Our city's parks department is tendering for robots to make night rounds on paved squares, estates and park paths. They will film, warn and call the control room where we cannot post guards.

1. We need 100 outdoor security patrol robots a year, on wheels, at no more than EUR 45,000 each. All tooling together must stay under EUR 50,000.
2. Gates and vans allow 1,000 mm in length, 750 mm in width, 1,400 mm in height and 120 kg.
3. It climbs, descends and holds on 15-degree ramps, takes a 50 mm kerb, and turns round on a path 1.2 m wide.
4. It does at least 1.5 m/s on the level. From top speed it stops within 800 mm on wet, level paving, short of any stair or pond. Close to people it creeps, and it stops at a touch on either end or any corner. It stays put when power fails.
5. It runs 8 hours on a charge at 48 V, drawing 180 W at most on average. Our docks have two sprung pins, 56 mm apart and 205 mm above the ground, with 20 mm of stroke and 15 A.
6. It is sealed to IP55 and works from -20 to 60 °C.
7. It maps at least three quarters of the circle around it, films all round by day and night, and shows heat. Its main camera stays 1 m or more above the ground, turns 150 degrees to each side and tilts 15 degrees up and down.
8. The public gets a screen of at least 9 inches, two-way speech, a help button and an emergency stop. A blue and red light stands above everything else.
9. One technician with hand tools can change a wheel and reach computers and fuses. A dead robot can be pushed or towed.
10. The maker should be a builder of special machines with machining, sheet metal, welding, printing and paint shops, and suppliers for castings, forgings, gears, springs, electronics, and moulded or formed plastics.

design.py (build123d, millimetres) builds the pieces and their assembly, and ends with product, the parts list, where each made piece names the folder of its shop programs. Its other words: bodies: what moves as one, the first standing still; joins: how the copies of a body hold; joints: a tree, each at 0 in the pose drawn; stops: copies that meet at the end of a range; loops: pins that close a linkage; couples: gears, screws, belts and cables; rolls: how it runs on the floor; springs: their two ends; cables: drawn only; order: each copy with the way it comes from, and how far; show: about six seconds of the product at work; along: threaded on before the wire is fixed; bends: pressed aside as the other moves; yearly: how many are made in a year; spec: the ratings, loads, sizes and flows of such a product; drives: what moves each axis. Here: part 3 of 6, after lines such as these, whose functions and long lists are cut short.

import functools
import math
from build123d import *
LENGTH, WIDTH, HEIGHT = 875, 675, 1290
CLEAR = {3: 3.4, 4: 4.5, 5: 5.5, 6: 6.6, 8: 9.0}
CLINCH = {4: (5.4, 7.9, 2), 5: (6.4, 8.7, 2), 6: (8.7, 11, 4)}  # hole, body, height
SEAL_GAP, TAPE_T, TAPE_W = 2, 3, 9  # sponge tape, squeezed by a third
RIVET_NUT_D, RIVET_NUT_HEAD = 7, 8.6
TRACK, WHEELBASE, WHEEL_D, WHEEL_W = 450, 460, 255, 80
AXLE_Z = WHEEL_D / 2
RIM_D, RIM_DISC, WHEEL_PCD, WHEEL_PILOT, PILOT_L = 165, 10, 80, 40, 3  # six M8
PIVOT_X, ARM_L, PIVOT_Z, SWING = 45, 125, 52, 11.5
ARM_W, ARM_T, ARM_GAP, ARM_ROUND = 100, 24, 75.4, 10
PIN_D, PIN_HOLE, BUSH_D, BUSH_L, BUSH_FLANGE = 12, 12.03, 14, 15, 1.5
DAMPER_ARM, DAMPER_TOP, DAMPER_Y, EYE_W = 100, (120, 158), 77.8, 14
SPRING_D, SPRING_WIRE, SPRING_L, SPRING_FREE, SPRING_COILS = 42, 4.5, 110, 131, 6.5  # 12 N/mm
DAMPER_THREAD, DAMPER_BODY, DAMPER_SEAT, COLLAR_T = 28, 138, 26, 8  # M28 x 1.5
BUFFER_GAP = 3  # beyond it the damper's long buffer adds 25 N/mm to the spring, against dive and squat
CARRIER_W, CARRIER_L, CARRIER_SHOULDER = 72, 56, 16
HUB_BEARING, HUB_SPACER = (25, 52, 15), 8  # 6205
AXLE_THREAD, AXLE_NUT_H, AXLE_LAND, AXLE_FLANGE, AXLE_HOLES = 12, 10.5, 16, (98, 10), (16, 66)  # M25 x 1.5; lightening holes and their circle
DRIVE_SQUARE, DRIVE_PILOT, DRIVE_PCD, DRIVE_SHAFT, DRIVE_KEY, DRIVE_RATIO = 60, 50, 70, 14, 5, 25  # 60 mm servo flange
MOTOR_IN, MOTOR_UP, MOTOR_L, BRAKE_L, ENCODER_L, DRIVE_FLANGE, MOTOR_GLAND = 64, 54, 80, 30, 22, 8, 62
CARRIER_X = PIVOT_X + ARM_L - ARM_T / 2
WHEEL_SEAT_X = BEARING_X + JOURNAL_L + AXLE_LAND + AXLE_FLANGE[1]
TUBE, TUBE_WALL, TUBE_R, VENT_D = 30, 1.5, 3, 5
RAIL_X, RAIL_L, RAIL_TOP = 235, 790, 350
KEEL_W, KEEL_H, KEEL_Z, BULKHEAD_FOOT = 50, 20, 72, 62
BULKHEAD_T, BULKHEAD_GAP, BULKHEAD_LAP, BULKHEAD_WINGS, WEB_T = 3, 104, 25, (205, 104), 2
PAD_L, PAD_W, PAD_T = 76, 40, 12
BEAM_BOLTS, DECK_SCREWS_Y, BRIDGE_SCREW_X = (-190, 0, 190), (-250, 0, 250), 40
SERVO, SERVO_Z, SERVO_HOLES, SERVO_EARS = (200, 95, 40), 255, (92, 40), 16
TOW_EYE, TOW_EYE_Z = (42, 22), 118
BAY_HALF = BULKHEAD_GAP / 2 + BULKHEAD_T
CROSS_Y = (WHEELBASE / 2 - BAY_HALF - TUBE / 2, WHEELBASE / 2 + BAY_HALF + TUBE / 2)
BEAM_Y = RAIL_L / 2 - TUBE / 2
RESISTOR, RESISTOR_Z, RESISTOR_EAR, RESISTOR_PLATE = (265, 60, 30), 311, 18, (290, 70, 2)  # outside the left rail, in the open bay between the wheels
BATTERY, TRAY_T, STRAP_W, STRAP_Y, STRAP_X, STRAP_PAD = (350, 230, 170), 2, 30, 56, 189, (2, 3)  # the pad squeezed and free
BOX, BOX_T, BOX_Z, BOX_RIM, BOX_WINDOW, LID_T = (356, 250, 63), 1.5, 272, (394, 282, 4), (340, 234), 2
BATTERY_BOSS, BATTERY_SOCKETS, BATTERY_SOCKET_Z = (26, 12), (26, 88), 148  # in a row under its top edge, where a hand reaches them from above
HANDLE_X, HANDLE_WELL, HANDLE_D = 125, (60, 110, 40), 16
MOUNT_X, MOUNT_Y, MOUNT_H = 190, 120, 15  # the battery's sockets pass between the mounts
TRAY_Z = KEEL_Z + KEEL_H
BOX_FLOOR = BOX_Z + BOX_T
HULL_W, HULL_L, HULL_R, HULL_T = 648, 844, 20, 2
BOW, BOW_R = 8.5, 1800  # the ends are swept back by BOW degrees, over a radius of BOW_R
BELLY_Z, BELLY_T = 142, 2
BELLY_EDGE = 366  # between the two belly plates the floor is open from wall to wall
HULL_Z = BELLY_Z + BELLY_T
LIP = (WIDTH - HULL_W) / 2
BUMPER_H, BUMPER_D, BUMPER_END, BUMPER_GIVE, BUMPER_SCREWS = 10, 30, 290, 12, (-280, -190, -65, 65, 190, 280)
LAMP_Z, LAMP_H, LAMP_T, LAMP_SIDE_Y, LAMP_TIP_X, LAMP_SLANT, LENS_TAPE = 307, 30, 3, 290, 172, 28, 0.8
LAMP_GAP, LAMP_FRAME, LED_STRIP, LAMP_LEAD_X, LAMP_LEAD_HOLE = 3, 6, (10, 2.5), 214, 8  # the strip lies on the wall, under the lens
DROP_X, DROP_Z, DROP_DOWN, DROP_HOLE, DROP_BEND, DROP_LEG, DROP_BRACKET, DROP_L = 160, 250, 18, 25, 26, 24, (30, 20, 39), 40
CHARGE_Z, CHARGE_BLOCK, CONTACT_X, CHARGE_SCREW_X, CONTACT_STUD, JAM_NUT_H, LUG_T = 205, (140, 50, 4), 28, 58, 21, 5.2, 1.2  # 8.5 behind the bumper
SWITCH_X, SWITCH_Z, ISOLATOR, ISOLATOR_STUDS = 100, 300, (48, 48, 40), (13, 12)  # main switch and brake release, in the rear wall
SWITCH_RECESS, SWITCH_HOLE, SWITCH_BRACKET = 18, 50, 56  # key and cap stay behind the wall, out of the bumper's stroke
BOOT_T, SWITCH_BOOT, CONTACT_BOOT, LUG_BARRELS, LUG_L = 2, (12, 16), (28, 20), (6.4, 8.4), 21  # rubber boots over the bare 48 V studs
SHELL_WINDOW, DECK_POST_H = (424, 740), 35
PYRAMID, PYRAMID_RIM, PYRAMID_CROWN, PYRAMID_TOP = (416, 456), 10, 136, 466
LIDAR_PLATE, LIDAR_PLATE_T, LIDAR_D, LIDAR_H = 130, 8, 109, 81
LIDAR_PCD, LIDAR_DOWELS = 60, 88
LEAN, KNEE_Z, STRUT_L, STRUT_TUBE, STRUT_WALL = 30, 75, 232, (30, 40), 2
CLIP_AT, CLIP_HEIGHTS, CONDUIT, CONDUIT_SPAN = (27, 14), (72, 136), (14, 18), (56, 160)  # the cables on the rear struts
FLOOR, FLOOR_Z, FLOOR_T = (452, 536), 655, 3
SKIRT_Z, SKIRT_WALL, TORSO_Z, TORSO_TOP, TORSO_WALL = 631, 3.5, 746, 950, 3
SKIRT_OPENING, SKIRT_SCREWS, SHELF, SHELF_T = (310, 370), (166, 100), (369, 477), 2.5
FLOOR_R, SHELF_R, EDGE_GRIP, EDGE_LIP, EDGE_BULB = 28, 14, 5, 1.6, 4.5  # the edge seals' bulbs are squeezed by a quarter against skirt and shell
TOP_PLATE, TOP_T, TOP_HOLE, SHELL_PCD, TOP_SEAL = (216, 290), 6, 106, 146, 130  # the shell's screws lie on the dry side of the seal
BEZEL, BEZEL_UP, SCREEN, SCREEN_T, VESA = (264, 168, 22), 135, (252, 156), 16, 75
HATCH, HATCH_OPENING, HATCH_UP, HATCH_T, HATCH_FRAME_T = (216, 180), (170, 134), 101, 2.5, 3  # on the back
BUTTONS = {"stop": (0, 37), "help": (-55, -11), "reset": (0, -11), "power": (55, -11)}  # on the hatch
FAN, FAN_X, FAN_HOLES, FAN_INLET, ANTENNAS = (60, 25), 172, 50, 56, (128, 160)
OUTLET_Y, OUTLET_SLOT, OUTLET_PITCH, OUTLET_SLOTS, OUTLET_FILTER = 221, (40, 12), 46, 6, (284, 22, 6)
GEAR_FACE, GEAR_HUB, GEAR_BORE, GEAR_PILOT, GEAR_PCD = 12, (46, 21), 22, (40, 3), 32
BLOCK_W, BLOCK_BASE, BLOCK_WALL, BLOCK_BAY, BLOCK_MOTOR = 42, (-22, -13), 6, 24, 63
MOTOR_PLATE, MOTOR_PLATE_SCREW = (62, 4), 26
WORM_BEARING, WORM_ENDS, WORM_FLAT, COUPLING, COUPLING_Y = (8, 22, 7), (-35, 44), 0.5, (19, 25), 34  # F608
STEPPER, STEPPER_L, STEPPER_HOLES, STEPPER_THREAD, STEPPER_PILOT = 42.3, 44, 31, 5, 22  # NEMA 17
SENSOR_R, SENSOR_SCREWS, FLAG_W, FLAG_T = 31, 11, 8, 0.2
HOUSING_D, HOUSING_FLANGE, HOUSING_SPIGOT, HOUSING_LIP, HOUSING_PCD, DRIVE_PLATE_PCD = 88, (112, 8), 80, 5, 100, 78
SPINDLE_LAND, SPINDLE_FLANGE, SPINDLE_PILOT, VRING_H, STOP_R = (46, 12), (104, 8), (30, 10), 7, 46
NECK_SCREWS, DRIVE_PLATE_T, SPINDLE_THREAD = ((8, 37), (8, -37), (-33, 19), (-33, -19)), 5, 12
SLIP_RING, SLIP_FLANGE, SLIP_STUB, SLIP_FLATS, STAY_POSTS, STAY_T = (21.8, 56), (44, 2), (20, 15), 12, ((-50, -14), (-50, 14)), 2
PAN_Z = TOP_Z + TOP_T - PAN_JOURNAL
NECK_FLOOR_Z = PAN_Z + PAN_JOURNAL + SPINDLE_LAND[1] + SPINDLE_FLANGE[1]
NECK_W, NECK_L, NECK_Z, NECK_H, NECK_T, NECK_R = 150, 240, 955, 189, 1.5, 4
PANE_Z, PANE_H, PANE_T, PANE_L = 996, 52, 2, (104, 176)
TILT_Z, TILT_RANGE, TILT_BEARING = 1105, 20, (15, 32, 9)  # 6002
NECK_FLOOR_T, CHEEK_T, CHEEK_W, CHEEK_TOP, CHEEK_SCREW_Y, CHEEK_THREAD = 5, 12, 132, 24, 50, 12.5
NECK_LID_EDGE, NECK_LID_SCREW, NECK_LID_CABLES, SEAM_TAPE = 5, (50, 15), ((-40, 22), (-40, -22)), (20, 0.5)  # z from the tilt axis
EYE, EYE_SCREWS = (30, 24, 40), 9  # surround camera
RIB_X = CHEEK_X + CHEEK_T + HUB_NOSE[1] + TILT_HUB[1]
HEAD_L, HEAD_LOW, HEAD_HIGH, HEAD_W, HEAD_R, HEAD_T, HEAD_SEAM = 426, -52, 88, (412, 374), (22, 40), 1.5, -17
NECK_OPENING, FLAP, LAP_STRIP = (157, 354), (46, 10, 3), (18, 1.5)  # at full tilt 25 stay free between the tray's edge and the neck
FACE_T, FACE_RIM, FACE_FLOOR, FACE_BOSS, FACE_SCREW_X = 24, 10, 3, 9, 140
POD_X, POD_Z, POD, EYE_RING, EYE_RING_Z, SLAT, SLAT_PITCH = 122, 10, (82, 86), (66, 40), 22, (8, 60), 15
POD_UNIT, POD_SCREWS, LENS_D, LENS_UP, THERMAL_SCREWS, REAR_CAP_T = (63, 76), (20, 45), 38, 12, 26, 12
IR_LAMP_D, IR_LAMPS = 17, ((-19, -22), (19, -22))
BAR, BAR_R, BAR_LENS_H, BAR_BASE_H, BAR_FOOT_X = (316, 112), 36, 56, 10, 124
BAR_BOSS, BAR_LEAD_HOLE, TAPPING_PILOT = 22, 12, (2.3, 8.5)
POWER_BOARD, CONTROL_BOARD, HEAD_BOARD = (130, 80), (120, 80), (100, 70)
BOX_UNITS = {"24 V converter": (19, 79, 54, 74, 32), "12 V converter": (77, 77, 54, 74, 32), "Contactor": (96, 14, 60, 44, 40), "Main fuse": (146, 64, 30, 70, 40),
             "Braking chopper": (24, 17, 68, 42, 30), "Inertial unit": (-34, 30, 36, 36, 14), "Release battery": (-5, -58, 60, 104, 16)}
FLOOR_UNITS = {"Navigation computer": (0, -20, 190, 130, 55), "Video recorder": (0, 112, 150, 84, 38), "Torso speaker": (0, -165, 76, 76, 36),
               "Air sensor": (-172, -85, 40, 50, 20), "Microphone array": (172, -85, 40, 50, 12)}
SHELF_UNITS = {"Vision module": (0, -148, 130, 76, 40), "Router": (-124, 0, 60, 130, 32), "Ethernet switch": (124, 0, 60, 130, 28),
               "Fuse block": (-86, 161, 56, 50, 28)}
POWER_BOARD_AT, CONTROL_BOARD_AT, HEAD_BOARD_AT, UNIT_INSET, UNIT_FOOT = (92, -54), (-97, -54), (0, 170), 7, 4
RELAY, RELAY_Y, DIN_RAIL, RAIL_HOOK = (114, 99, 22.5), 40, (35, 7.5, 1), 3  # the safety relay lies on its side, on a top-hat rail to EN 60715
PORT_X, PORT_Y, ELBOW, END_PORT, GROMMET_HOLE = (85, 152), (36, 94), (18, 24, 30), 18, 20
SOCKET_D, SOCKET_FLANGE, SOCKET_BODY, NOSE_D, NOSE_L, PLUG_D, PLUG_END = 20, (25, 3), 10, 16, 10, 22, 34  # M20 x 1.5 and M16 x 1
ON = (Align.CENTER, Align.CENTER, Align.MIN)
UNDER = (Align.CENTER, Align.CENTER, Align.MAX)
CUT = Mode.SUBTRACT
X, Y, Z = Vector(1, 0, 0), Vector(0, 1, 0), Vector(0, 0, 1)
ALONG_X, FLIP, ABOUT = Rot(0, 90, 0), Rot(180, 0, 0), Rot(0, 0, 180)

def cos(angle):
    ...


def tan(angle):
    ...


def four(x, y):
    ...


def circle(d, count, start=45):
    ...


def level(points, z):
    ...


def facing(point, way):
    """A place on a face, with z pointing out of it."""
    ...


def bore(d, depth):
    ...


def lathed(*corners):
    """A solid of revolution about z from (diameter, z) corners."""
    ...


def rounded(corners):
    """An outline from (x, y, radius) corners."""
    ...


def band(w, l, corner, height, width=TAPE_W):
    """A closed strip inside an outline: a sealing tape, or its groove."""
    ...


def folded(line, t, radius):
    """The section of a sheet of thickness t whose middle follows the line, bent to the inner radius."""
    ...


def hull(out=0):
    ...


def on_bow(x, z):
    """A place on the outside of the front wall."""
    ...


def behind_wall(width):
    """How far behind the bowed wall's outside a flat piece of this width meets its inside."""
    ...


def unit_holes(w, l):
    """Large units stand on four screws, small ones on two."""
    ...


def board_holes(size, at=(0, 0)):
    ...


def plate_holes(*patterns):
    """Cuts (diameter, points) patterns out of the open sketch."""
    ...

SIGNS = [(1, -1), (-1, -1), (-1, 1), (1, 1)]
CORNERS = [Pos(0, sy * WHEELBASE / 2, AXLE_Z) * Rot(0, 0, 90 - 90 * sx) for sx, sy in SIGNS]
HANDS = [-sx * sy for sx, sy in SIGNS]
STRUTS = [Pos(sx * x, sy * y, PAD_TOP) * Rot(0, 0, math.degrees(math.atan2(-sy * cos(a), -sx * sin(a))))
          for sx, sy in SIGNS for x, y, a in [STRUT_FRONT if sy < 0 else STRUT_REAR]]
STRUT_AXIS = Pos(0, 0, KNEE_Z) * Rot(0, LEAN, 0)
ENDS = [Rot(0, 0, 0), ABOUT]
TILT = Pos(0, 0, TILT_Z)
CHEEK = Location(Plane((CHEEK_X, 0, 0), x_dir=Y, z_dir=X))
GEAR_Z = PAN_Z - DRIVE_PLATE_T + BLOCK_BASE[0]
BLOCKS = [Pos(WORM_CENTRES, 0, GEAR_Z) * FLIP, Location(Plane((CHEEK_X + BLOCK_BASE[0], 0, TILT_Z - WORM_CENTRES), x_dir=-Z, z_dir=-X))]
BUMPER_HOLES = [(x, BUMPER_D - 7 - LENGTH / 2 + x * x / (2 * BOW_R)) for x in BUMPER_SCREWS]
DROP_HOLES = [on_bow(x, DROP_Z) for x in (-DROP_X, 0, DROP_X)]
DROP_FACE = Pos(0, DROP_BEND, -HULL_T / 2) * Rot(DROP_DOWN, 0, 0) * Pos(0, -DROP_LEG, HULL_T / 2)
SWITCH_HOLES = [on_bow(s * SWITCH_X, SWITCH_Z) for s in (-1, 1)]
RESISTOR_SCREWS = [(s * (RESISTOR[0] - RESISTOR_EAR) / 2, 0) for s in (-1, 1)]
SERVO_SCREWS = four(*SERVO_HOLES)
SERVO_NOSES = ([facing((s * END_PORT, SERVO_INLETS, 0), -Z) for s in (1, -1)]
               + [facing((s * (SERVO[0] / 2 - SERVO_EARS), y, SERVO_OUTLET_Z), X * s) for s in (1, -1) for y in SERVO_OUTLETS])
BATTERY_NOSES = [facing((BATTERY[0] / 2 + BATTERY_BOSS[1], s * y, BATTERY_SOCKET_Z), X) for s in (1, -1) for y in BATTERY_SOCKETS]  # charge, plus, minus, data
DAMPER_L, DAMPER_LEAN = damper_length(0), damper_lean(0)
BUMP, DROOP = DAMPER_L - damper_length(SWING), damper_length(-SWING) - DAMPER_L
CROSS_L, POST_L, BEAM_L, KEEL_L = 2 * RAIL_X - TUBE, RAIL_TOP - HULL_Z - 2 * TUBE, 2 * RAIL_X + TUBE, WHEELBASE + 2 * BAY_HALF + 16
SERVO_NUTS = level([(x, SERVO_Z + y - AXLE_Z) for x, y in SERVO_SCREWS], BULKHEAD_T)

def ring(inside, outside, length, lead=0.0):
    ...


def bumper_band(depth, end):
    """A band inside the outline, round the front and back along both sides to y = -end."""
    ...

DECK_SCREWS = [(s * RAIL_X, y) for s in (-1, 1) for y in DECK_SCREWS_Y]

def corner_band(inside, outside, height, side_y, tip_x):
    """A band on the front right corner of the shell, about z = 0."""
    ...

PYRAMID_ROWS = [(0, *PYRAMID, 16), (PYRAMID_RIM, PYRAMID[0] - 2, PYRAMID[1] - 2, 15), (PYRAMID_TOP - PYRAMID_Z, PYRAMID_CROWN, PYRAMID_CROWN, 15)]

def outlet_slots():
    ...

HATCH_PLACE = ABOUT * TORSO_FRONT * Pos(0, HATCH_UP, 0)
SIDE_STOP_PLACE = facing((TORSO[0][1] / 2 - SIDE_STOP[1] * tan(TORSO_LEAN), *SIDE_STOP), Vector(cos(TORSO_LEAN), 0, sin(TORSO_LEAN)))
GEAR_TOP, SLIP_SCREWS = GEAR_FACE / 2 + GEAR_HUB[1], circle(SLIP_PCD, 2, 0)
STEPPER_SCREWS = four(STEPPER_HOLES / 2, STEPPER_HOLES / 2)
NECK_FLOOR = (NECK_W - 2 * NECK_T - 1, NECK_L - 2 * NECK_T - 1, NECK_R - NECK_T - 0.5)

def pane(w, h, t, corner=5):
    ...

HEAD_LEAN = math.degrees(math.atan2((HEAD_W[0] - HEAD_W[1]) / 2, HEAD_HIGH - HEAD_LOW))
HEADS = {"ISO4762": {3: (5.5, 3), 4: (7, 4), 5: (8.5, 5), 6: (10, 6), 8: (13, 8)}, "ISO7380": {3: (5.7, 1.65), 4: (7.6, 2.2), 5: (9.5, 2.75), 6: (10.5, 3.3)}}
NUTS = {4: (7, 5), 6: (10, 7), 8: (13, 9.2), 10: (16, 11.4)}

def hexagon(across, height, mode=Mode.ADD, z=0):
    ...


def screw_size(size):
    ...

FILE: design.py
@functools.cache
def screw(size):
    norm, (d, length) = size.split()[0], screw_size(size)
    shank = [(0, -length), (d, -length)]
    with BuildPart() as part:
        if norm == "ISO10642":
            add(lathed(*shank, (d, -0.62 * d), (2.24 * d, 0), (0, 0)))
            hexagon(0.62 * d, 0.4 * d, CUT, -0.4 * d)
        elif norm == "ISO4017":
            add(lathed(*shank, (d, 0), (0, 0)))
            hexagon(NUTS[d][0], 0.66 * d)
        elif norm == "ISO4026":
            add(lathed((0, -length), (0.78 * d, -length), (d, 0.12 * d - length), (d, 0), (0, 0)))
            hexagon(d / 2, 0.39 * d, CUT, -0.39 * d)
        elif norm == "TAPPING":
            add(lathed((0, -length), (d, 2.3 - length), (d, 0), (5.5, 0), (5.5, 1.4), (3.6, 2.4), (0, 2.4)))
        else:
            head, high = HEADS[norm][d]
            crown = [(head, high)] if norm == "ISO4762" else [(head, 0.15 * high), (0.8 * head, 0.65 * high), (0.5 * head, high)]
            add(lathed(*shank, (d, 0), (head, 0), *crown, (0, high)))
            hexagon((0.8 if norm == "ISO4762" else 0.62) * d, high, CUT, 0.45 * high)
    return part.part


@functools.cache
def nut(d, across=None, height=None):
    with BuildPart() as part:
        hexagon(across or NUTS[d][0], height or NUTS[d][1])
        Cylinder(d / 2, 40, mode=CUT)
    return part.part


def clinch_nut(d):
    hole, body, height = CLINCH[d]
    return lathed((d, -0.9), (hole, -0.9), (hole, 0), (body, 0), (body, height), (d, height))


def dowel(d, length):
    return lathed((0, 0), (d - 0.8, 0), (d, 0.5), (d, length - 0.5), (d - 0.8, length), (0, length))


def race(size, outer):
    """One ring of a sealed ball bearing."""
    inside, outside, width = size
    split = inside + 0.32 * (outside - inside)
    return ring(split + 0.5, outside, width) if outer else ring(inside, split, width)


def make_worm_bearing(outer):
    (inside, outside, width), flange = WORM_BEARING, 1.5
    corners = [(12.8, flange - width), (outside, flange - width), (outside, 0), (outside + 3, 0), (outside + 3, flange), (12.8, flange)]
    return lathed(*corners) if outer else lathed((inside, flange - width), (12.3, flange - width), (12.3, flange), (inside, flange))


def make_e_clip():
    with BuildPart() as part:
        add(ring(6, 12, 0.7))
        Box(8, 5.3, 2, align=(Align.MIN, Align.CENTER, Align.CENTER), mode=CUT)
    return part.part


def shoulder_pin(grip):
    with BuildPart() as part:
        add(lathed((0, -grip - 16), (10, -grip - 16), (10, -grip), (PIN_D - 0.03, -grip), (PIN_D - 0.03, 0), (18, 0), (18, 9), (0, 9)))
        hexagon(6, 5, CUT, 4)
    return part.part


def make_pivot_bush():
    return lathed((PIN_D + 0.05, BUSH_FLANGE - BUSH_L), (BUSH_D, BUSH_FLANGE - BUSH_L), (BUSH_D, 0), (20, 0), (20, BUSH_FLANGE), (PIN_D + 0.05, BUSH_FLANGE))


def make_rivet_nut():
    return lathed((5, -10), (RIVET_NUT_D, -10), (RIVET_NUT_D, (RIVET_NUT_D - RIVET_NUT_HEAD) / 2), (RIVET_NUT_HEAD, 0), (5, 0))


def make_deck_post():
    with BuildPart() as part:
        hexagon(10, DECK_POST_H)
        Cylinder(2.5, 10, align=UNDER)
        with Locations((0, 0, DECK_POST_H)):
            bore(5, 12)
    return part.part


def grommet(t):
    d = GROMMET_HOLE
    return lathed((15, -t - 1.5), (d, -t - 1.5), (d + 1.4, -t), (d, -t), (d, 0), (d + 5, 0), (d + 4, 2), (15, 2))


def make_rubber_mount():
    return lathed((0, -12), (6, -12), (6, 0), (20, 0), (20, MOUNT_H), (6, MOUNT_H), (6, MOUNT_H + 13), (0, MOUNT_H + 13))


def make_axle_nut():
    with BuildPart() as part:
        add(lathed((HUB_BEARING[0], 0), (32, 0), (38, 1.7), (38, 7), (34, 8), (32, AXLE_NUT_H), (HUB_BEARING[0], AXLE_NUT_H)))
        with PolarLocations(19, 4):
            Box(4, 5, 20, mode=CUT)
    return part.part


def nose():
    """The threaded nose of a sealed socket."""
    Cylinder(NOSE_D / 2, NOSE_L, align=ON)


def make_box_socket():
    d, t = SOCKET_FLANGE
    with BuildPart() as part:
        add(lathed((0, -SOCKET_BODY), (SOCKET_D, -SOCKET_BODY), (SOCKET_D, 0), (d, 0), (d, t), (0, t)))
        nose()
    return part.part


def make_plug():
    """z = 0 at the foot of its socket's nose."""
    return lathed((NOSE_D, SOCKET_FLANGE[1]), (PLUG_D, SOCKET_FLANGE[1]), (PLUG_D, 18), (PLUG_D - 2, 20), (PLUG_D - 4, PLUG_END), (0, PLUG_END), (0, NOSE_L), (NOSE_D, NOSE_L))


def make_angled_plug():
    """The same plug with an elbow, whose cable leaves along x."""
    d, height, reach = ELBOW
    with BuildPart() as part:
        add(lathed((NOSE_D, SOCKET_FLANGE[1]), (PLUG_D, SOCKET_FLANGE[1]), (PLUG_D, 14), (d, 15), (d, height + d / 2), (0, height + d / 2), (0, NOSE_L), (NOSE_D, NOSE_L)))
        with Locations(facing((0, 0, height), X)):
            Cylinder(d / 2 - 1, reach, align=ON)
    return part.part


def make_ring_lug(barrel):
    with BuildPart() as part:
        add(ring(6.4, 12, LUG_T))
        with Locations((0, -4, 0)):
            Box(7, 9, LUG_T, align=(Align.CENTER, Align.MAX, Align.MIN))
        with Locations(facing((0, -LUG_L, barrel / 2), Y)):
            Cylinder(barrel / 2, 9, align=ON)
    return part.part


def make_switch_boot():
    """Stretched over the back of the main switch, which is at z = 0; the cables leave by two sleeves."""
    (lap, depth), size = SWITCH_BOOT, ISOLATOR[0] - 1
    sleeves = [facing((-size / 2, s * ISOLATOR_STUDS[0], LUG_BARRELS[1] / 2), -X) for s in (-1, 1)]
    with BuildPart() as part:
        add(Pos(0, 0, -lap) * pane(size + 2 * BOOT_T, size + 2 * BOOT_T, lap + depth, BOOT_T))
        with Locations((0, 0, -lap)):
            Box(size, size, lap + depth - BOOT_T, align=ON, mode=CUT)
        with Locations(*sleeves):
            Cylinder(4 + BOOT_T, 10, align=ON)
            Cylinder(4, 10, align=ON, mode=CUT)
    return part.part


def make_contact_boot():
    """Stuck on the wall's inside over a contact's stud and lug; z = 0 on the charging block's back, and the cable leaves along -y."""
    (d, top), foot = CONTACT_BOOT, HULL_T - 0.2
    with BuildPart() as part:
        for wall, mode in ((0, Mode.ADD), (BOOT_T + 1, CUT)):
            with BuildSketch(Plane.XY.offset(foot)):
                Circle(d / 2 - wall)
                Rectangle(15 - 2 * wall, LUG_L + 4 - wall, align=(Align.CENTER, Align.MAX))
            extrude(amount=top - foot - wall * 0.6, mode=mode)
        with Locations(facing((0, -LUG_L - 1, JAM_NUT_H + LUG_BARRELS[0] / 2), -Y)):
            Cylinder(2.5 + BOOT_T, 10, align=ON)
            Cylinder(2.5, 10, align=ON, mode=CUT)
    return part.part


def make_din_rail():
    """Stands along z, with its back on x = 0."""
    w, depth, t = DIN_RAIL
    with BuildPart() as part:
        line = [(depth - t / 2, -w / 2), (depth - t / 2, -13), (t / 2, -13), (t / 2, 13), (depth - t / 2, 13), (depth - t / 2, w / 2)]
        extrude(folded(line, t, 0.5), 30, Z)
    return part.part


# ---------------------------------------------------------------- bought units
def make_tyre():
    middle = TRACK / 2 - WHEEL_SEAT_X
    with BuildPart() as part:
        with BuildSketch(Plane.XZ):
            with Locations((0, middle)):
                add(rounded([(RIM_D / 2, -WHEEL_W / 2, 4), (WHEEL_D / 2, -WHEEL_W / 2, 16), (WHEEL_D / 2, WHEEL_W / 2, 16), (RIM_D / 2, WHEEL_W / 2, 4)]))
            with Locations((WHEEL_D / 2, middle - 11), (WHEEL_D / 2, middle + 11)):
                Rectangle(8, 5, mode=CUT)
        revolve(axis=Axis.Z)
        with Locations(*[Rot(0, 0, 15 * k + 3.75 * s) * Pos(WHEEL_D / 2, 0, middle + s * 28) for k in range(24) for s in (-1, 1)]):
            Box(9, 6, 32, mode=CUT)
    return part.part


def make_wheel_rim():
    low, high = (TRACK / 2 - WHEEL_SEAT_X + s * (WHEEL_W / 2 - 4) for s in (-1, 1))
    with BuildPart() as part:
        add(lathed((0, 6), (WHEEL_PILOT, 6), (WHEEL_PILOT, 0), (RIM_D - 8, 0), (RIM_D - 8, low), (RIM_D, low), (RIM_D, high), (RIM_D - 8, high), (RIM_D - 12, RIM_DISC),
                   (54, RIM_DISC), (44, RIM_DISC + 5), (0, RIM_DISC + 6)))
        for d, points in ((CLEAR[8], circle(WHEEL_PCD, 6, 0)), (30, circle(120, 6, 30))):
            with Locations(*level(points, RIM_DISC)):
                bore(d, RIM_DISC)
    return part.part


def key(z0, z1, mode=Mode.ADD):
    with Locations((0, 0, z0)):
        Box(DRIVE_SHAFT / 2 + (2 if mode == Mode.ADD else 2.3), DRIVE_KEY, z1 - z0, align=(Align.MIN, Align.CENTER, Align.MIN), mode=mode)


MOTOR_GRIP = facing((0, DRIVE_SHAFT / 2 + 4, -16), Y)


def make_gearbox_case():
    """z is the output's axis; the motor stands on -x."""
    upright = Pos(0, 0, -MOTOR_IN) * Rot(0, -90, 0)
    with BuildPart() as part:
        add(lathed((0, -MOTOR_IN - 28), (50, -MOTOR_IN - 28), (56, -MOTOR_IN - 25), (56, 0), (DRIVE_PILOT, 0), (DRIVE_PILOT, 3), (0, 3)))
        add(upright * lathed((0, 0), (40, 0), (40, MOTOR_UP), (0, MOTOR_UP)))
        for at, hole in ((Pos(), CLEAR[5]), (upright * Pos(0, 0, MOTOR_UP), 5)):
            with BuildSketch(Plane(at)):
                RectangleRounded(DRIVE_SQUARE, DRIVE_SQUARE, 4)
                plate_holes((hole, circle(DRIVE_PCD, 4)))
            extrude(amount=-DRIVE_FLANGE)
        add(lathed((0, -MOTOR_IN - 22), (46, -MOTOR_IN - 22), (46, -10), (20, -10), (20, 3), (0, 3)), mode=CUT)
        add(upright * lathed((0, 0), (24.1, 0), (24.1, MOTOR_UP - 3.5), (DRIVE_PILOT, MOTOR_UP - 3.5), (DRIVE_PILOT, MOTOR_UP), (0, MOTOR_UP)), mode=CUT)
        with Locations(upright * Pos(0, 0, MOTOR_UP) * ABOUT * MOTOR_GRIP * Pos(0, 0, 10)):  # the way to the set screw
            bore(6, 11)
    return part.part


def make_gearbox_output():
    with BuildPart() as part:
        add(lathed((0, 10 - MOTOR_IN), (19, 10 - MOTOR_IN), (29, 15 - MOTOR_IN), (12, 15 - MOTOR_IN), (12, -40), (44, -40), (44, -10.1), (19.9, -10.1), (19.9, 3), (DRIVE_SHAFT + 0.01, 3),
                   (DRIVE_SHAFT + 0.01, 35), (0, 35)))
        key(10, 32)
    return part.part


def make_gearbox_input():
    """z = 0 on the motor's face."""
    with BuildPart() as part:
        add(lathed((0, 10 - MOTOR_UP), (19, 10 - MOTOR_UP), (29, 15 - MOTOR_UP), (12, 15 - MOTOR_UP), (12, -30), (24, -30), (24, -4), (DRIVE_SHAFT, -4), (DRIVE_SHAFT, -27), (0, -27)))
        key(-27, -4, CUT)
        with Locations(MOTOR_GRIP * Pos(0, 0, 2)):
            bore(4, 7)
    return part.part


def make_motor_stator():
    with BuildPart() as part:
        with BuildSketch():
            RectangleRounded(DRIVE_SQUARE, DRIVE_SQUARE, 4)
            plate_holes((CLEAR[5], circle(DRIVE_PCD, 4)))
        extrude(amount=MOTOR_L)
        Cylinder(DRIVE_PILOT / 2 - 0.01, 3, align=UNDER)
        with Locations(*level(four(DRIVE_SQUARE / 2, DRIVE_SQUARE / 2), DRIVE_FLANGE)):
            Box(22, 22, MOTOR_L, align=ON, mode=CUT)
        with Locations(facing((-DRIVE_SQUARE / 2, 0, MOTOR_GLAND), -X)):
            Cylinder(8, 4, align=ON)
        add(lathed((0, -3), (DRIVE_SHAFT + 0.1, -3), (DRIVE_SHAFT + 0.1, 12), (31, 12), (31, 68), (8.1, 68), (8.1, MOTOR_L), (0, MOTOR_L)), mode=CUT)
    return part.part


def make_motor_rotor():
    end = MOTOR_L + BRAKE_L + ENCODER_L - 8
    with BuildPart() as part:
        add(lathed((0, -26), (DRIVE_SHAFT - 0.02, -26), (DRIVE_SHAFT - 0.02, 12.1), (30, 12.1), (30, 67.9), (8, 67.9), (8, end), (0, end)))
        key(-24, -6)
    return part.part


def make_holding_brake():
    return lathed((8.1, 0), (52, 0), (52, 20), (48, 20), (48, 22), (52, 22), (52, BRAKE_L), (8.1, BRAKE_L))


def make_wheel_encoder():
    return lathed((8.1, 0), (48, 0), (48, ENCODER_L - 3), (44, ENCODER_L), (0, ENCODER_L), (0, ENCODER_L - 6), (8.1, ENCODER_L - 6))


def damper_eye(z):
    with Locations((0, 0, z)):
        Cylinder(11, EYE_W, rotation=(90, 0, 0))
        Cylinder(PIN_D / 2, EYE_W, rotation=(90, 0, 0), mode=CUT)


PISTON_Z, PISTON_L = DAMPER_BODY - 8 - DROOP, 10


def make_damper_body():
    floor = PISTON_Z - PISTON_L - BUMP
    with BuildPart() as part:
        add(lathed((0, 8), (12, 8), (12, 14), (26, 17), (26, 45), (DAMPER_THREAD, 45), (DAMPER_THREAD, 85), (26, 85), (26, DAMPER_BODY), (8.1, DAMPER_BODY), (8.1, DAMPER_BODY - 8),
                   (20, DAMPER_BODY - 8), (20, floor), (0, floor)))
        damper_eye(0)
    return part.part


def make_damper_rod():
    seat = DAMPER_L - DAMPER_SEAT
    with BuildPart() as part:
        add(lathed((0, PISTON_Z - PISTON_L), (19.9, PISTON_Z - PISTON_L), (19.9, PISTON_Z), (8, PISTON_Z), (8, seat - 4), (32.4, seat - 4), (32.4, seat), (SPRING_D, seat), (SPRING_D, seat + 3), (12, seat + 8),
                   (12, DAMPER_L - 8), (0, DAMPER_L - 8)))
        damper_eye(DAMPER_L)
    return part.part


def make_bump_stop():
    return lathed((8, DAMPER_BODY + BUFFER_GAP), (22, DAMPER_BODY + BUFFER_GAP), (26, DAMPER_L - DAMPER_SEAT - 4), (8, DAMPER_L - DAMPER_SEAT - 4))


def make_servo_drive():
    w, h, t = SERVO
    with BuildPart() as part:
        Box(w, h, 4, align=ON)
        Box(w - 2 * SERVO_EARS, h, t, align=ON)
        with Locations((0, 8, t)):
            with GridLocations(12, 0, 12, 1):
                Box(7, h - 16, 8, align=UNDER, mode=CUT)
        with Locations(*SERVO_NOSES):  # supply and signals look through the bulkhead's window, the motors' sockets to the sides
            nose()
        with Locations(*level(SERVO_SCREWS, 4)):
            bore(CLEAR[5], 4)
    return part.part


def make_battery():
    with BuildPart() as part:
        Box(*BATTERY, align=ON)
        fillet(part.edges(), 5)
        with Locations(*BATTERY_NOSES):
            Cylinder(BATTERY_BOSS[0] / 2, BATTERY_BOSS[1], align=UNDER)
            nose()
        with Locations((-HANDLE_X, 0, BATTERY[2]), (HANDLE_X, 0, BATTERY[2])):
            Box(*HANDLE_WELL, align=UNDER, mode=CUT)
            with Locations((0, 0, -HANDLE_D / 2 - 1)):
                Cylinder(HANDLE_D / 2, HANDLE_WELL[1], rotation=(90, 0, 0))
    return part.part


def make_braking_resistor():
    w, h, t = RESISTOR
    with BuildPart() as part:
        Box(w, h - 20, 2, align=ON)
        Box(w - 2 * RESISTOR_EAR, h, t, align=ON)
        with Locations((0, 0, t)):
            with GridLocations(0, 8, 1, 7):
                Box(w, 4, 3, align=UNDER, mode=CUT)
        with Locations(*level(RESISTOR_SCREWS, 2)):
            bore(CLEAR[5] + 1, 2)
    return part.part


def make_safety_relay():
    """x = 0 on the rail's face, whose edges its clip grips; the terminals step down on both sides of its front."""
    depth, high, wide = RELAY
    with BuildPart() as part:
        with BuildSketch():
            with Locations((depth / 2 - RAIL_HOOK, 0)):
                Rectangle(depth, high)
            with Locations((depth - RAIL_HOOK, -high / 2), (depth - RAIL_HOOK, high / 2)):
                Rectangle(40, 24, mode=CUT)
            Rectangle(2 * RAIL_HOOK, DIN_RAIL[0], align=(Align.MAX, Align.CENTER), mode=CUT)
        extrude(amount=wide)
    return part.part


def cased(name):
    """A boxed unit with, if it runs warm, fins on its top. Those on the torso's floor are screwed from below, the others by their feet from above."""
    w, l, h = {**BOX_UNITS, **FLOOR_UNITS, **SHELF_UNITS}[name][2:]
    with BuildPart() as part:
        with BuildSketch():
            RectangleRounded(w, l, 3)
        extrude(amount=h)
        if name.split()[-1] in ("converter", "computer", "module", "chopper"):
            with Locations((0, 0, h)):
                with GridLocations(8, 0, int(w / 8) - 1, 1):
                    Box(5, l, h / 5, align=UNDER, mode=CUT)
        elif name == "Torso speaker":
            add(lathed((0, 0), (58, 0), (20, 12), (0, 10)), mode=CUT)
        elif name not in ("Main fuse", "Fuse block", "Contactor"):
            with Locations((0, 0, h)):
                with GridLocations(0, l - 8, 1, 2):
                    Box(w - 8, 8, h / 4, align=UNDER, mode=CUT)
        for x, y in unit_holes(w, l):
            with Locations(Pos(x, y, 0) * FLIP):
                bore(*((4, 8) if name in FLOOR_UNITS else (CLEAR[4], UNIT_FOOT)))
            if name not in FLOOR_UNITS:
                with Locations((x + math.copysign(2, x), y + math.copysign(2, y), UNIT_FOOT)):
                    Box(13, 13, h, align=ON, mode=CUT)
    return part.part

def make_fan():
    size, t = FAN
    with BuildPart() as part:
        with BuildSketch():
            RectangleRounded(size, size, 5)
            plate_holes((size - 3, [(0, 0)]), (4, four(FAN_HOLES / 2, FAN_HOLES / 2)))
        extrude(amount=t)
        Cylinder(13, t, align=ON)
        with Locations((0, 0, t)):
            Box(size - 1, 4, 3, align=UNDER)
        with Locations(*[Rot(0, 0, 360 * k / 7) * Pos(19, 0, 11) * Rot(40, 0, 0) for k in range(7)]):
            Box(16, 16, 1.2)
    return part.part


def make_fan_filter():
    with BuildPart() as part:
        with BuildSketch():
            RectangleRounded(FAN[0] + 2, FAN[0] + 2, 5)
            plate_holes((CLEAR[4], four(FAN_HOLES / 2, FAN_HOLES / 2)))
        extrude(amount=6)
        with GridLocations(0, 8, 1, 6):
            Box(42, 6.5, 20, mode=CUT)
    return part.part


def make_outlet_filter():
    """Its frame; the mat in the slots is not drawn"""
    with BuildPart() as part:
        with BuildSketch():
            RectangleRounded(*OUTLET_FILTER[:2], 4)
            outlet_slots()
        extrude(amount=OUTLET_FILTER[2])
    return part.part


def make_roof_ring():
    """Fills the shell's hole round the pan housing, level with the roof, so that no rain stands there; it is stretched over the spigot."""
    with BuildPart() as part:
        add(ring(HOUSING_SPIGOT - 1.8, TOP_HOLE + 0.4, TORSO_WALL))
        with Locations((0, STOP_R, TORSO_WALL)):
            bore(6, TORSO_WALL)
    return part.part


def make_antenna():
    return lathed((0, -11), (6, -11), (6, 0), (13, 0), (13, 22), (10, 26), (8, 96), (0, 98))


def make_ultrasonic_sensor():
    return lathed((0, -18), (18, -18), (18, 0), (23, 0), (22, 1.5), (16, 1.5), (16, 1), (0, 1))


def make_drop_sensor():
    return lathed((0, -DROP_L), (16, -DROP_L), (16, 0), (21, 0), (21, 4), (12, 4), (12, 3), (0, 3))


def panel_device(*head):
    return lathed((0, -42), (20, -42), (20, -14), (22, -14), (22, 0), *head)


def make_stop_button():
    return panel_device((30, 0), (30, 9), (18, 9), (18, 16), (40, 16), (40, 23), (26, 29), (0, 30))


def make_push_button():
    return panel_device((28, 0), (26, 3), (18, 3), (18, 2.4), (0, 2.4))


def make_main_switch():
    """Its body lies behind its bracket, and its neck and key come through it."""
    apart, stud = ISOLATOR_STUDS
    with BuildPart() as part:
        with Locations((0, 0, -HULL_T)):
            Box(*ISOLATOR, align=UNDER)
            with Locations((0, -apart, -ISOLATOR[2]), (0, apart, -ISOLATOR[2])):
                Cylinder(3, stud, align=UNDER)
        add(lathed((0, -3), (22, -3), (22, 7), (0, 7)))
        Box(6, 20, 17, align=ON)
    return part.part


def make_release_socket():
    """With its cap on; the hand grip's plug takes the cap's place."""
    return panel_device((29, 0), (29, 7), (27, 8), (0, 8))


def make_bumper_edge():
    """Along the flanks its rail is only as wide as the side lip, so that a wheel still drops inside the wall."""
    rail, ends, nose = bumper_band(BUMPER_D, BELLY_EDGE), bumper_band(LIP + HULL_T, BUMPER_END), bumper_band(BUMPER_GIVE - 0.5, BUMPER_END)
    with BuildPart() as part:
        extrude(rail, BUMPER_H, -Z)
        extrude(ends, BUMPER_H, -Z)
        extrude(nose, BELLY_T, Z)
        with Locations(*level(BUMPER_HOLES, 0)):
            bore(5, BUMPER_H - 2)
    return part.part


def make_led_strip():
    return corner_band(0, LED_STRIP[1], LED_STRIP[0], LAMP_SIDE_Y + LAMP_FRAME + 2, LAMP_TIP_X + LAMP_SLANT + LAMP_FRAME + 1)


def make_lens_tape():
    """A frame round the LED strip."""
    with BuildPart() as part:
        add(corner_band(0, LAMP_GAP, LAMP_H - 2, LAMP_SIDE_Y + 1, LAMP_TIP_X + LAMP_SLANT))
        add(corner_band(-1, LAMP_GAP + 1, LAMP_H - 2 - 2 * LAMP_FRAME, LAMP_SIDE_Y + 1 + LAMP_FRAME, LAMP_TIP_X + LAMP_SLANT + LAMP_FRAME), mode=CUT)
    return part.part


def frame_tape(w, l, t, corner=5):
    with BuildPart() as part:
        add(pane(w, l, t, corner))
        Box(w - 2 * TAPE_W, l - 2 * TAPE_W, t, align=ON, mode=CUT)
    return part.part


def edge_seal(size, corner, t):
    """Pushed on the edge of a plate that lies on z = 0."""
    with BuildPart() as part:
        add(Pos(0, 0, -EDGE_LIP) * band(size[0] + 2 * EDGE_BULB, size[1] + 2 * EDGE_BULB, corner + EDGE_BULB, t + 2 * EDGE_LIP, EDGE_GRIP + EDGE_BULB))
        chamfer([edge for face in part.faces().filter_by(Plane.XY) for edge in face.outer_wire().edges()], EDGE_LIP)
        add(band(*size, corner, t, EDGE_GRIP + 1), mode=CUT)
    return part.part


def make_neck_floor_tape():
    w, l, corner = NECK_FLOOR
    return band(w + 2 * LENS_TAPE, l + 2 * LENS_TAPE, corner + LENS_TAPE, NECK_FLOOR_T, LENS_TAPE)


SEAM_TAPE_Z = NECK_FLOOR_Z + NECK_FLOOR_T + EYE[2] + 1  # below it, the end window covers the seam


def make_seam_tape():
    return pane(SEAM_TAPE[0], NECK_Z + NECK_H - 1 - SEAM_TAPE_Z, SEAM_TAPE[1], 1)


def make_neck_flap():
    """Shuts the gap between tray and neck. Its tip stands as high as the tilt axis, where that gap hardly changes; the origin is on the edge of the tray's opening."""
    reach, foot, t = FLAP
    rise = -HEAD_LOW - HEAD_T
    with BuildPart() as part:
        section = rounded([(0, 0, 0), (reach, rise - 1, 0), (reach - 1, rise, 0), (-t, t, 2), (-foot, t, 0), (-foot, 0, 0)])
        extrude(Plane.YZ * section, NECK_OPENING[0] / 2 - 0.5, both=True)
    return part.part


def make_lap_strip():
    return pane(LAP_STRIP[0], HEAD_L - 2 * FACE_T - 2, LAP_STRIP[1], 1)


def make_home_flag():
    """Half a ring, toward -x. Its edge is stuck under the home sensor with the axis at zero, so the sensor tells on which side of zero the axis stands."""
    with BuildPart() as part:
        add(ring(2 * SENSOR_R - FLAG_W, 2 * SENSOR_R + FLAG_W, FLAG_T))
        split(bisect_by=Plane.YZ, keep=Keep.BOTTOM)
    return part.part


def make_slip_ring_body():
    """Turns with the spindle; z = 0 under the worm wheel."""
    (d, length), (flange, t) = SLIP_RING, SLIP_FLANGE
    with BuildPart() as part:
        add(lathed((8.1, -t), (flange, -t), (flange, 0), (d, 0), (d, length - t), (0, length - t), (0, length - 8), (14.1, length - 8), (14.1, 6), (8.1, 6)))
        with Locations(*level(SLIP_SCREWS, 0)):
            bore(CLEAR[3], t)
    return part.part


def make_slip_ring_stub():
    (d, length), top = SLIP_STUB, -SLIP_FLANGE[1]
    with BuildPart() as part:
        add(lathed((0, top - length), (d, top - length), (d, top - 0.1), (8, top - 0.1), (8, 6.05), (14, 6.05), (14, SLIP_RING[1] - 8.05), (0, SLIP_RING[1] - 8.05)))
        with Locations(*[(0, s * (SLIP_FLATS + d) / 2, top - 3) for s in (-1, 1)]):
            Box(d, d, 6, align=UNDER, mode=CUT)
    return part.part


def make_strap_pad():
    return pane(BATTERY[0] - 20, STRAP_W, STRAP_PAD[1], 2)


def make_deck_tape():
    with BuildPart() as part:
        with BuildSketch():
            add(hull())
            add(hull(-TAPE_W), mode=CUT)
        extrude(amount=TAPE_T)
    return part.part


def make_pyramid_tape():
    return band(*PYRAMID, PYRAMID_ROWS[0][3], TAPE_T)


def tape_round(opening, corner):
    return band(opening[0] + 2 * TAPE_W + 2, opening[1] + 2 * TAPE_W + 2, corner + TAPE_W + 1, TAPE_T)


def make_cable_clip():
    """z runs along the cables; the foot sticks to a face toward -x."""
    with BuildPart() as part:
        add(ring(CONDUIT[1], CONDUIT[1] + 3, 12))
        with Locations((STRUT_TUBE[0] / 2 - CLIP_AT[0], 0, 0)):
            Box(2, 12, 12, align=(Align.MIN, Align.CENTER, Align.MIN))
    return part.part


def make_conduit():
    (inside, outside), length = CONDUIT, CONDUIT_SPAN[1] - CONDUIT_SPAN[0]
    ribs = [(d, z + dz) for z in range(0, length, 4) for d, dz in ((outside - 2.5, 0), (outside, 0.8), (outside, 2.4), (outside - 2.5, 3.2))]
    return lathed((inside, 0), *ribs, (outside - 2.5, length), (inside, length))


def make_lidar_base():
    with BuildPart() as part:
        Cylinder(LIDAR_D / 2, 10, align=ON)
        with Locations(*[at * FLIP for at in level(circle(LIDAR_PCD, 3, 90), 0)]):
            bore(4, 8)
        with Locations(*[at * FLIP for at in level(circle(LIDAR_DOWELS, 2, 0), 0)]):
            bore(4.1, 6)
    return part.part


def make_lidar_window():
    return lathed((0, 10), (LIDAR_D - 3, 10), (LIDAR_D - 7, LIDAR_H - 12), (0, LIDAR_H - 12))


def make_lidar_cap():
    return lathed((0, LIDAR_H - 12), (LIDAR_D - 4, LIDAR_H - 12), (LIDAR_D - 4, LIDAR_H - 4), (LIDAR_D - 14, LIDAR_H), (0, LIDAR_H))


def make_display():
    with BuildPart() as part:
        add(pane(*SCREEN, SCREEN_T, 4))
        with Locations(*[at * FLIP for at in level(four(VESA / 2, VESA / 2), 0)]):
            bore(4, 10)
    return part.part


def make_display_glass():
    return pane(SCREEN[0] - 16, SCREEN[1] - 14, 0.8, 1)


def make_stepper():
    with BuildPart() as part:
        with BuildSketch():
            Rectangle(STEPPER, STEPPER)
        extrude(amount=-STEPPER_L)
        chamfer(part.edges().filter_by(Axis.Z), 4)
        with Locations(*level(STEPPER_SCREWS, 0)):
            bore(3, STEPPER_THREAD)
        Cylinder(STEPPER_PILOT / 2 - 0.02, 2, align=ON)
        add(lathed((0, 2), (5.1, 2), (5.1, -8), (22.4, -8), (22.4, -34), (0, -34)), mode=CUT)
    return part.part


def make_stepper_rotor():
    with BuildPart() as part:
        add(lathed((0, -33.9), (22, -33.9), (22, -8.1), (5, -8.1), (5, 20), (0, 20)))
        with Locations((0, 2, 5)):
            Box(5, 2, 15, align=(Align.CENTER, Align.MIN, Align.MIN), mode=CUT)
    return part.part


COUPLING_GRIPS = [facing((0, flat + 4, z), Y) for flat, z in ((WORM_BEARING[0] / 2 - WORM_FLAT, 5), (2, 20.5))]


def make_coupling():
    d, length = COUPLING
    with BuildPart() as part:
        add(lathed((WORM_BEARING[0], 0), (d, 0), (d, 9), (d - 4, 9), (d - 4, 16), (d, 16), (d, length), (5, length), (5, 11), (WORM_BEARING[0], 11)))
        with Locations(*[at * Pos(0, 0, 4) for at in COUPLING_GRIPS]):
            bore(4, 9)
    return part.part


def make_home_sensor():
    with BuildPart() as part:
        Box(8, 2 * SENSOR_SCREWS + 7, 4, align=ON)
        Box(8, 13, 14, align=ON)
        with Locations((0, -SENSOR_SCREWS, 4), (0, SENSOR_SCREWS, 4)):
            bore(CLEAR[3], 4)
    return part.part


def make_v_ring():
    return lathed((44.5, VRING_H), (54, VRING_H), (54, 3.5), (50, 3), (57, 0), (55, 0), (44.5, 2.5))


def make_surround_camera():
    with BuildPart() as part:
        Box(*EYE, align=ON)
        with Locations(facing((0, -EYE[1] / 2, PANE_Z - NECK_FLOOR_Z - NECK_FLOOR_T), -Y)):
            add(lathed((0, 0), (18, 0), (18, 2), (12, 2), (0, 1)))
        with Locations(*[facing((x, 0, 0), -Z) for x in (-EYE_SCREWS, EYE_SCREWS)]):
            bore(3, 7)
    return part.part


def pod_unit(depth, side):
    """A unit on a rib's web, behind the face; z points forward."""
    with BuildPart() as part:
        with BuildSketch():
            RectangleRounded(*POD_UNIT, 5)
        extrude(amount=-depth)
        with Locations(*[facing((side * POD_UNIT[0] / 2, 0, -z), X * side) for z in POD_SCREWS]):
            bore(4, 8)
    return part.part


def make_main_camera():
    with BuildPart() as part:
        add(pod_unit(105, 1))
        with Locations((0, LENS_UP, 0)):
            add(lathed((0, 0), (LENS_D, 0), (LENS_D, 10), (30, 10), (26, 7), (0, 9)))
        with Locations(*level(IR_LAMPS, 0)):
            add(lathed((0, 0), (IR_LAMP_D, 0), (IR_LAMP_D, 3), (9, 5), (0, 5.5)))
    return part.part


def make_head_speaker():
    with BuildPart() as part:
        add(pod_unit(58, -1))
        add(lathed((0, 0), (54, 0), (18, -11), (0, -8)), mode=CUT)
    return part.part


def make_video_encoder():
    return pod_unit(62, 1)


def make_thermal_camera():
    with BuildPart() as part:
        Box(42, 42, 36, align=UNDER)
        Box(2 * THERMAL_SCREWS + 9, 12, 3, align=UNDER)
        add(lathed((0, 0), (EYE_RING[1] - 0.6, 0), (EYE_RING[1] - 0.6, 9), (28, 9), (26, 6), (0, 7)))
        with Locations((-THERMAL_SCREWS, 0, 0), (THERMAL_SCREWS, 0, 0)):
            bore(CLEAR[3], 3)
    return part.part


BAR_FEET = HEIGHT - TILT_Z - HEAD_HIGH - BAR_LENS_H - BAR_BASE_H


def make_light_bar_base():
    with BuildPart() as part:
        with BuildSketch(Plane.XY.offset(BAR_FEET)):
            RectangleRounded(BAR[0] - 14, BAR[1] - 14, BAR_R - 7)
        extrude(amount=BAR_BASE_H)
        with BuildSketch():
            with Locations((-BAR_FOOT_X + 8, 0), (BAR_FOOT_X - 8, 0)):
                RectangleRounded(52, 78, 16)
        extrude(amount=BAR_FEET)
        with Locations((0, 0, SEAL_GAP)):  # the lead leaves by this boss
            Cylinder(BAR_BOSS / 2, BAR_FEET - SEAL_GAP, align=ON)
        with Locations((-BAR_FOOT_X, 0, 0), (BAR_FOOT_X, 0, 0)):
            Cylinder(3, 11, align=UNDER)
    return part.part


def make_light_bar_lens(keep):
    """One half, blue or red."""
    with BuildPart() as part:
        add(pane(*BAR, BAR_LENS_H, BAR_R))
        fillet(part.faces().sort_by(Axis.Z)[-1].edges(), 13)
        fillet(part.faces().sort_by(Axis.Z)[0].edges(), 6)
        add(pane(BAR[0] - 26, BAR[1] - 26, BAR_LENS_H - 6, BAR_R - 13), mode=CUT)
        with Locations(*[(x, s * BAR[1] / 2, BAR_LENS_H / 2 - 3) for x in range(-100, 101, 40) for s in (-1, 1)]):
            Box(3, 2, 34, mode=CUT)
        split(bisect_by=Plane.YZ, keep=keep)
    return part.part


# ---------------------------------------------------------------- where each copy stands
def each(origins, *places):
    return [origin * at for origin in origins for at in places]


def below(points, z):
    return [at * FLIP for at in level(points, z)]


def beside(*spots):
    """In each corner: (x, y, z) with y toward the damper, the place's z pointing away from the wheel's middle."""
    return [c * Location(Plane((x, h * y, z), x_dir=X * -math.copysign(1, h * y), z_dir=Y * math.copysign(1, h * y))) for c, h in zip(CORNERS, HANDS) for x, y, z in spots]


def on_axle(*xs):
    return each(CORNERS, *[Pos(x, 0, 0) * ALONG_X for x in xs])


def pivots(x, *ys):
    return beside(*[(x, y, z) for z in (-PIVOT_Z, PIVOT_Z) for y in ys])


KNUCKLE_X, DAMPER_X = PIVOT_X + ARM_L, PIVOT_X + DAMPER_ARM
MOTORS = each(CORNERS, Pos(CARRIER_X - MOTOR_IN, 0, MOTOR_UP) * ABOUT)
SERVOS = each(ENDS, Pos(0, -WHEELBASE / 2 - BAY_HALF, SERVO_Z) * Rot(90, 0, 0))
BOX_TOP, FLOOR_TOP, SHELF_TOP, NECK_TOP = BOX_Z + BOX[2], FLOOR_Z + FLOOR_T, TORSO_Z + SHELF_T, NECK_FLOOR_Z + NECK_FLOOR_T
MOUNT_Z, RIM_TOP = BOX_TOP - MOUNT_H, BOX_TOP + BOX_RIM[2]
BOX_STANDOFFS = board_holes(POWER_BOARD, POWER_BOARD_AT) + board_holes(CONTROL_BOARD, CONTROL_BOARD_AT)
CHARGER, TORSO_BASE = ABOUT * on_bow(0, CHARGE_Z), Pos(0, 0, TORSO_Z)
MAIN_SWITCH, RELEASE_SOCKET = (ABOUT * at * Pos(0, 0, -SWITCH_RECESS) for at in SWITCH_HOLES)
SWITCH_BACK = MAIN_SWITCH * Pos(0, 0, -HULL_T - ISOLATOR[2]) * FLIP
SWITCH_LUGS = [SWITCH_BACK * Pos(0, s * ISOLATOR_STUDS[0], 0) * Rot(0, 0, -90) for s in (1, -1)]
RESISTOR_AT = Location(Plane((-RAIL_X - TUBE / 2, 0, RESISTOR_Z), x_dir=-Y, z_dir=-X))
CONTACT_BACKS = each([CHARGER], *below([(-CONTACT_X, 0), (CONTACT_X, 0)], -(CONTACT_X + 4) ** 2 / (2 * BOW_R)))
BATTERY_AT, RELAY_AT = Pos(0, 0, TRAY_Z + TRAY_T), Pos(BOX_T + DIN_RAIL[1] - BOX[0] / 2, RELAY_Y, BOX_FLOOR)
SLIP_RING_Z, STAY_Z = GEAR_Z - GEAR_FACE / 2, PAN_Z - DRIVE_PLATE_T - DECK_POST_H - STAY_T
HATCH_AT = TORSO_BASE * HATCH_PLACE
BUTTON_AT = {name: HATCH_AT * Pos(*at, SEAL_GAP + HATCH_T) for name, at in BUTTONS.items()}
SIDE_STOP_AT = TORSO_BASE * SIDE_STOP_PLACE
CHEEKS, RIBS = each([TILT], *[end * CHEEK for end in ENDS]), each([TILT], *[end * Pos(RIB_X, 0, 0) for end in ENDS])
STEPPERS = each(BLOCKS, Pos(0, BLOCK_MOTOR + MOTOR_PLATE[1], 0) * Rot(90, 0, 0))
WORM_WALLS = [facing((0, s * (BLOCK_BAY + BLOCK_WALL), 0), Y * s) for s in (1, -1)]
DROP_BRACKETS = each(each(ENDS, *DROP_HOLES), Pos(0, 0, -behind_wall(DROP_BRACKET[0])))
DROPS = each(DROP_BRACKETS, DROP_FACE)
BEAM_SPOTS = [(x, s * BEAM_Y) for s in (-1, 1) for x in BEAM_BOLTS]
REAR_BUNDLES = [STRUTS[k] * STRUT_AXIS * Pos(CLIP_AT[0], -SIGNS[k][0] * CLIP_AT[1], 0) for k in (2, 3)]
HEAD_SEAM_AT = Pos(HEAD_W[0] / 2 - (HEAD_SEAM - HEAD_LOW) * tan(HEAD_LEAN) - HEAD_T / cos(HEAD_LEAN), 0, HEAD_SEAM) * Rot(0, -90 - HEAD_LEAN, 0)
BAR_Z = HEIGHT - BAR_LENS_H
FACING_FRONT = Rot(90, 0, 0)
INNER_BULKHEADS, OUTER_BULKHEADS = (each(ENDS, Pos(0, y - WHEELBASE / 2, AXLE_Z) * FACING_FRONT) for y in (BAY_HALF, -BULKHEAD_GAP / 2))
END_PANES, SIDE_PANES = (each(ENDS, Rot(0, 0, turn) * Pos(0, -size / 2, PANE_Z) * FACING_FRONT) for turn, size in ((0, NECK_L), (90, NECK_W)))

AT = {
    "Rail": [Pos(s * RAIL_X, 0, RAIL_TOP - TUBE) * Rot(0, 0, 90) for s in (-1, 1)],
    "Inner cross tube": each(ENDS, Pos(0, -CROSS_Y[0], RAIL_TOP - TUBE)),
    "Outer cross tube": each(ENDS, Pos(0, -CROSS_Y[1], RAIL_TOP - TUBE)),
    "Corner post": [Pos(x - TUBE / 2, y, HULL_Z + TUBE + POST_L / 2) * ALONG_X for x, y in four(RAIL_X, BEAM_Y)],
    "Bumper beam": each(ENDS, Pos(0, -BEAM_Y, HULL_Z + TUBE) * FLIP),
    "Keel": [Pos(0, 0, KEEL_Z) * Rot(0, 0, 90)],
    "Bulkhead": INNER_BULKHEADS,
    "Outer bulkhead": OUTER_BULKHEADS,
    "Tow eye": each(ENDS, Location(Plane((-BULKHEAD_T / 2, TUBE / 2 + TOW_EYE[0] / 2 - BEAM_Y, TOW_EYE_Z), x_dir=Y, z_dir=X))),
    "Bay web": each(ENDS, Location(Plane((-WEB_T / 2, -WHEELBASE / 2, TRAY_Z), x_dir=Y, z_dir=X))),
    "Resistor plate": [RESISTOR_AT],
    "Resistor nut": each([RESISTOR_AT], *below(RESISTOR_SCREWS, 0)),
    "Braking resistor": [RESISTOR_AT * Pos(0, 0, RESISTOR_PLATE[2])],
    "Damper lug": beside((DAMPER_TOP[0], BAY_HALF + TUBE, DAMPER_TOP[1])),
    "Mount tab": each(ENDS, *level([(MOUNT_X, -MOUNT_Y), (MOUNT_X, MOUNT_Y)], MOUNT_Z - BULKHEAD_T)),
    "Strut pad": each(STRUTS, Pos(0, 0, -PAD_T)),
    "Battery tray": [Pos(0, 0, TRAY_Z)],
    "Tray nut": below(four(STRAP_X, STRAP_Y), TRAY_Z),
    "Rivet nut": level(DECK_SCREWS + four(BRIDGE_SCREW_X, CROSS_Y[0]), RAIL_TOP) + below(BEAM_SPOTS, HULL_Z) + each(OUTER_BULKHEADS, *SERVO_NUTS),
    **{name: [c * Pos(PIVOT_X, 0, z) * Rot(90 - 90 * h, 0, 0) for c, h in zip(CORNERS, HANDS)] for name, z in (("Lower wishbone", -PIVOT_Z), ("Upper wishbone", PIVOT_Z))},
    "Wishbone bush": pivots(PIVOT_X, ARM_W / 2, -ARM_W / 2),
    "Carrier bush": pivots(KNUCKLE_X, CARRIER_W / 2, -CARRIER_W / 2),
    "Inner pivot pin": beside((PIVOT_X, -BAY_HALF, -PIVOT_Z), (PIVOT_X, BAY_HALF, PIVOT_Z)),
    "Inner pivot nut": beside((PIVOT_X, BAY_HALF, -PIVOT_Z), (PIVOT_X, -BAY_HALF, PIVOT_Z)),
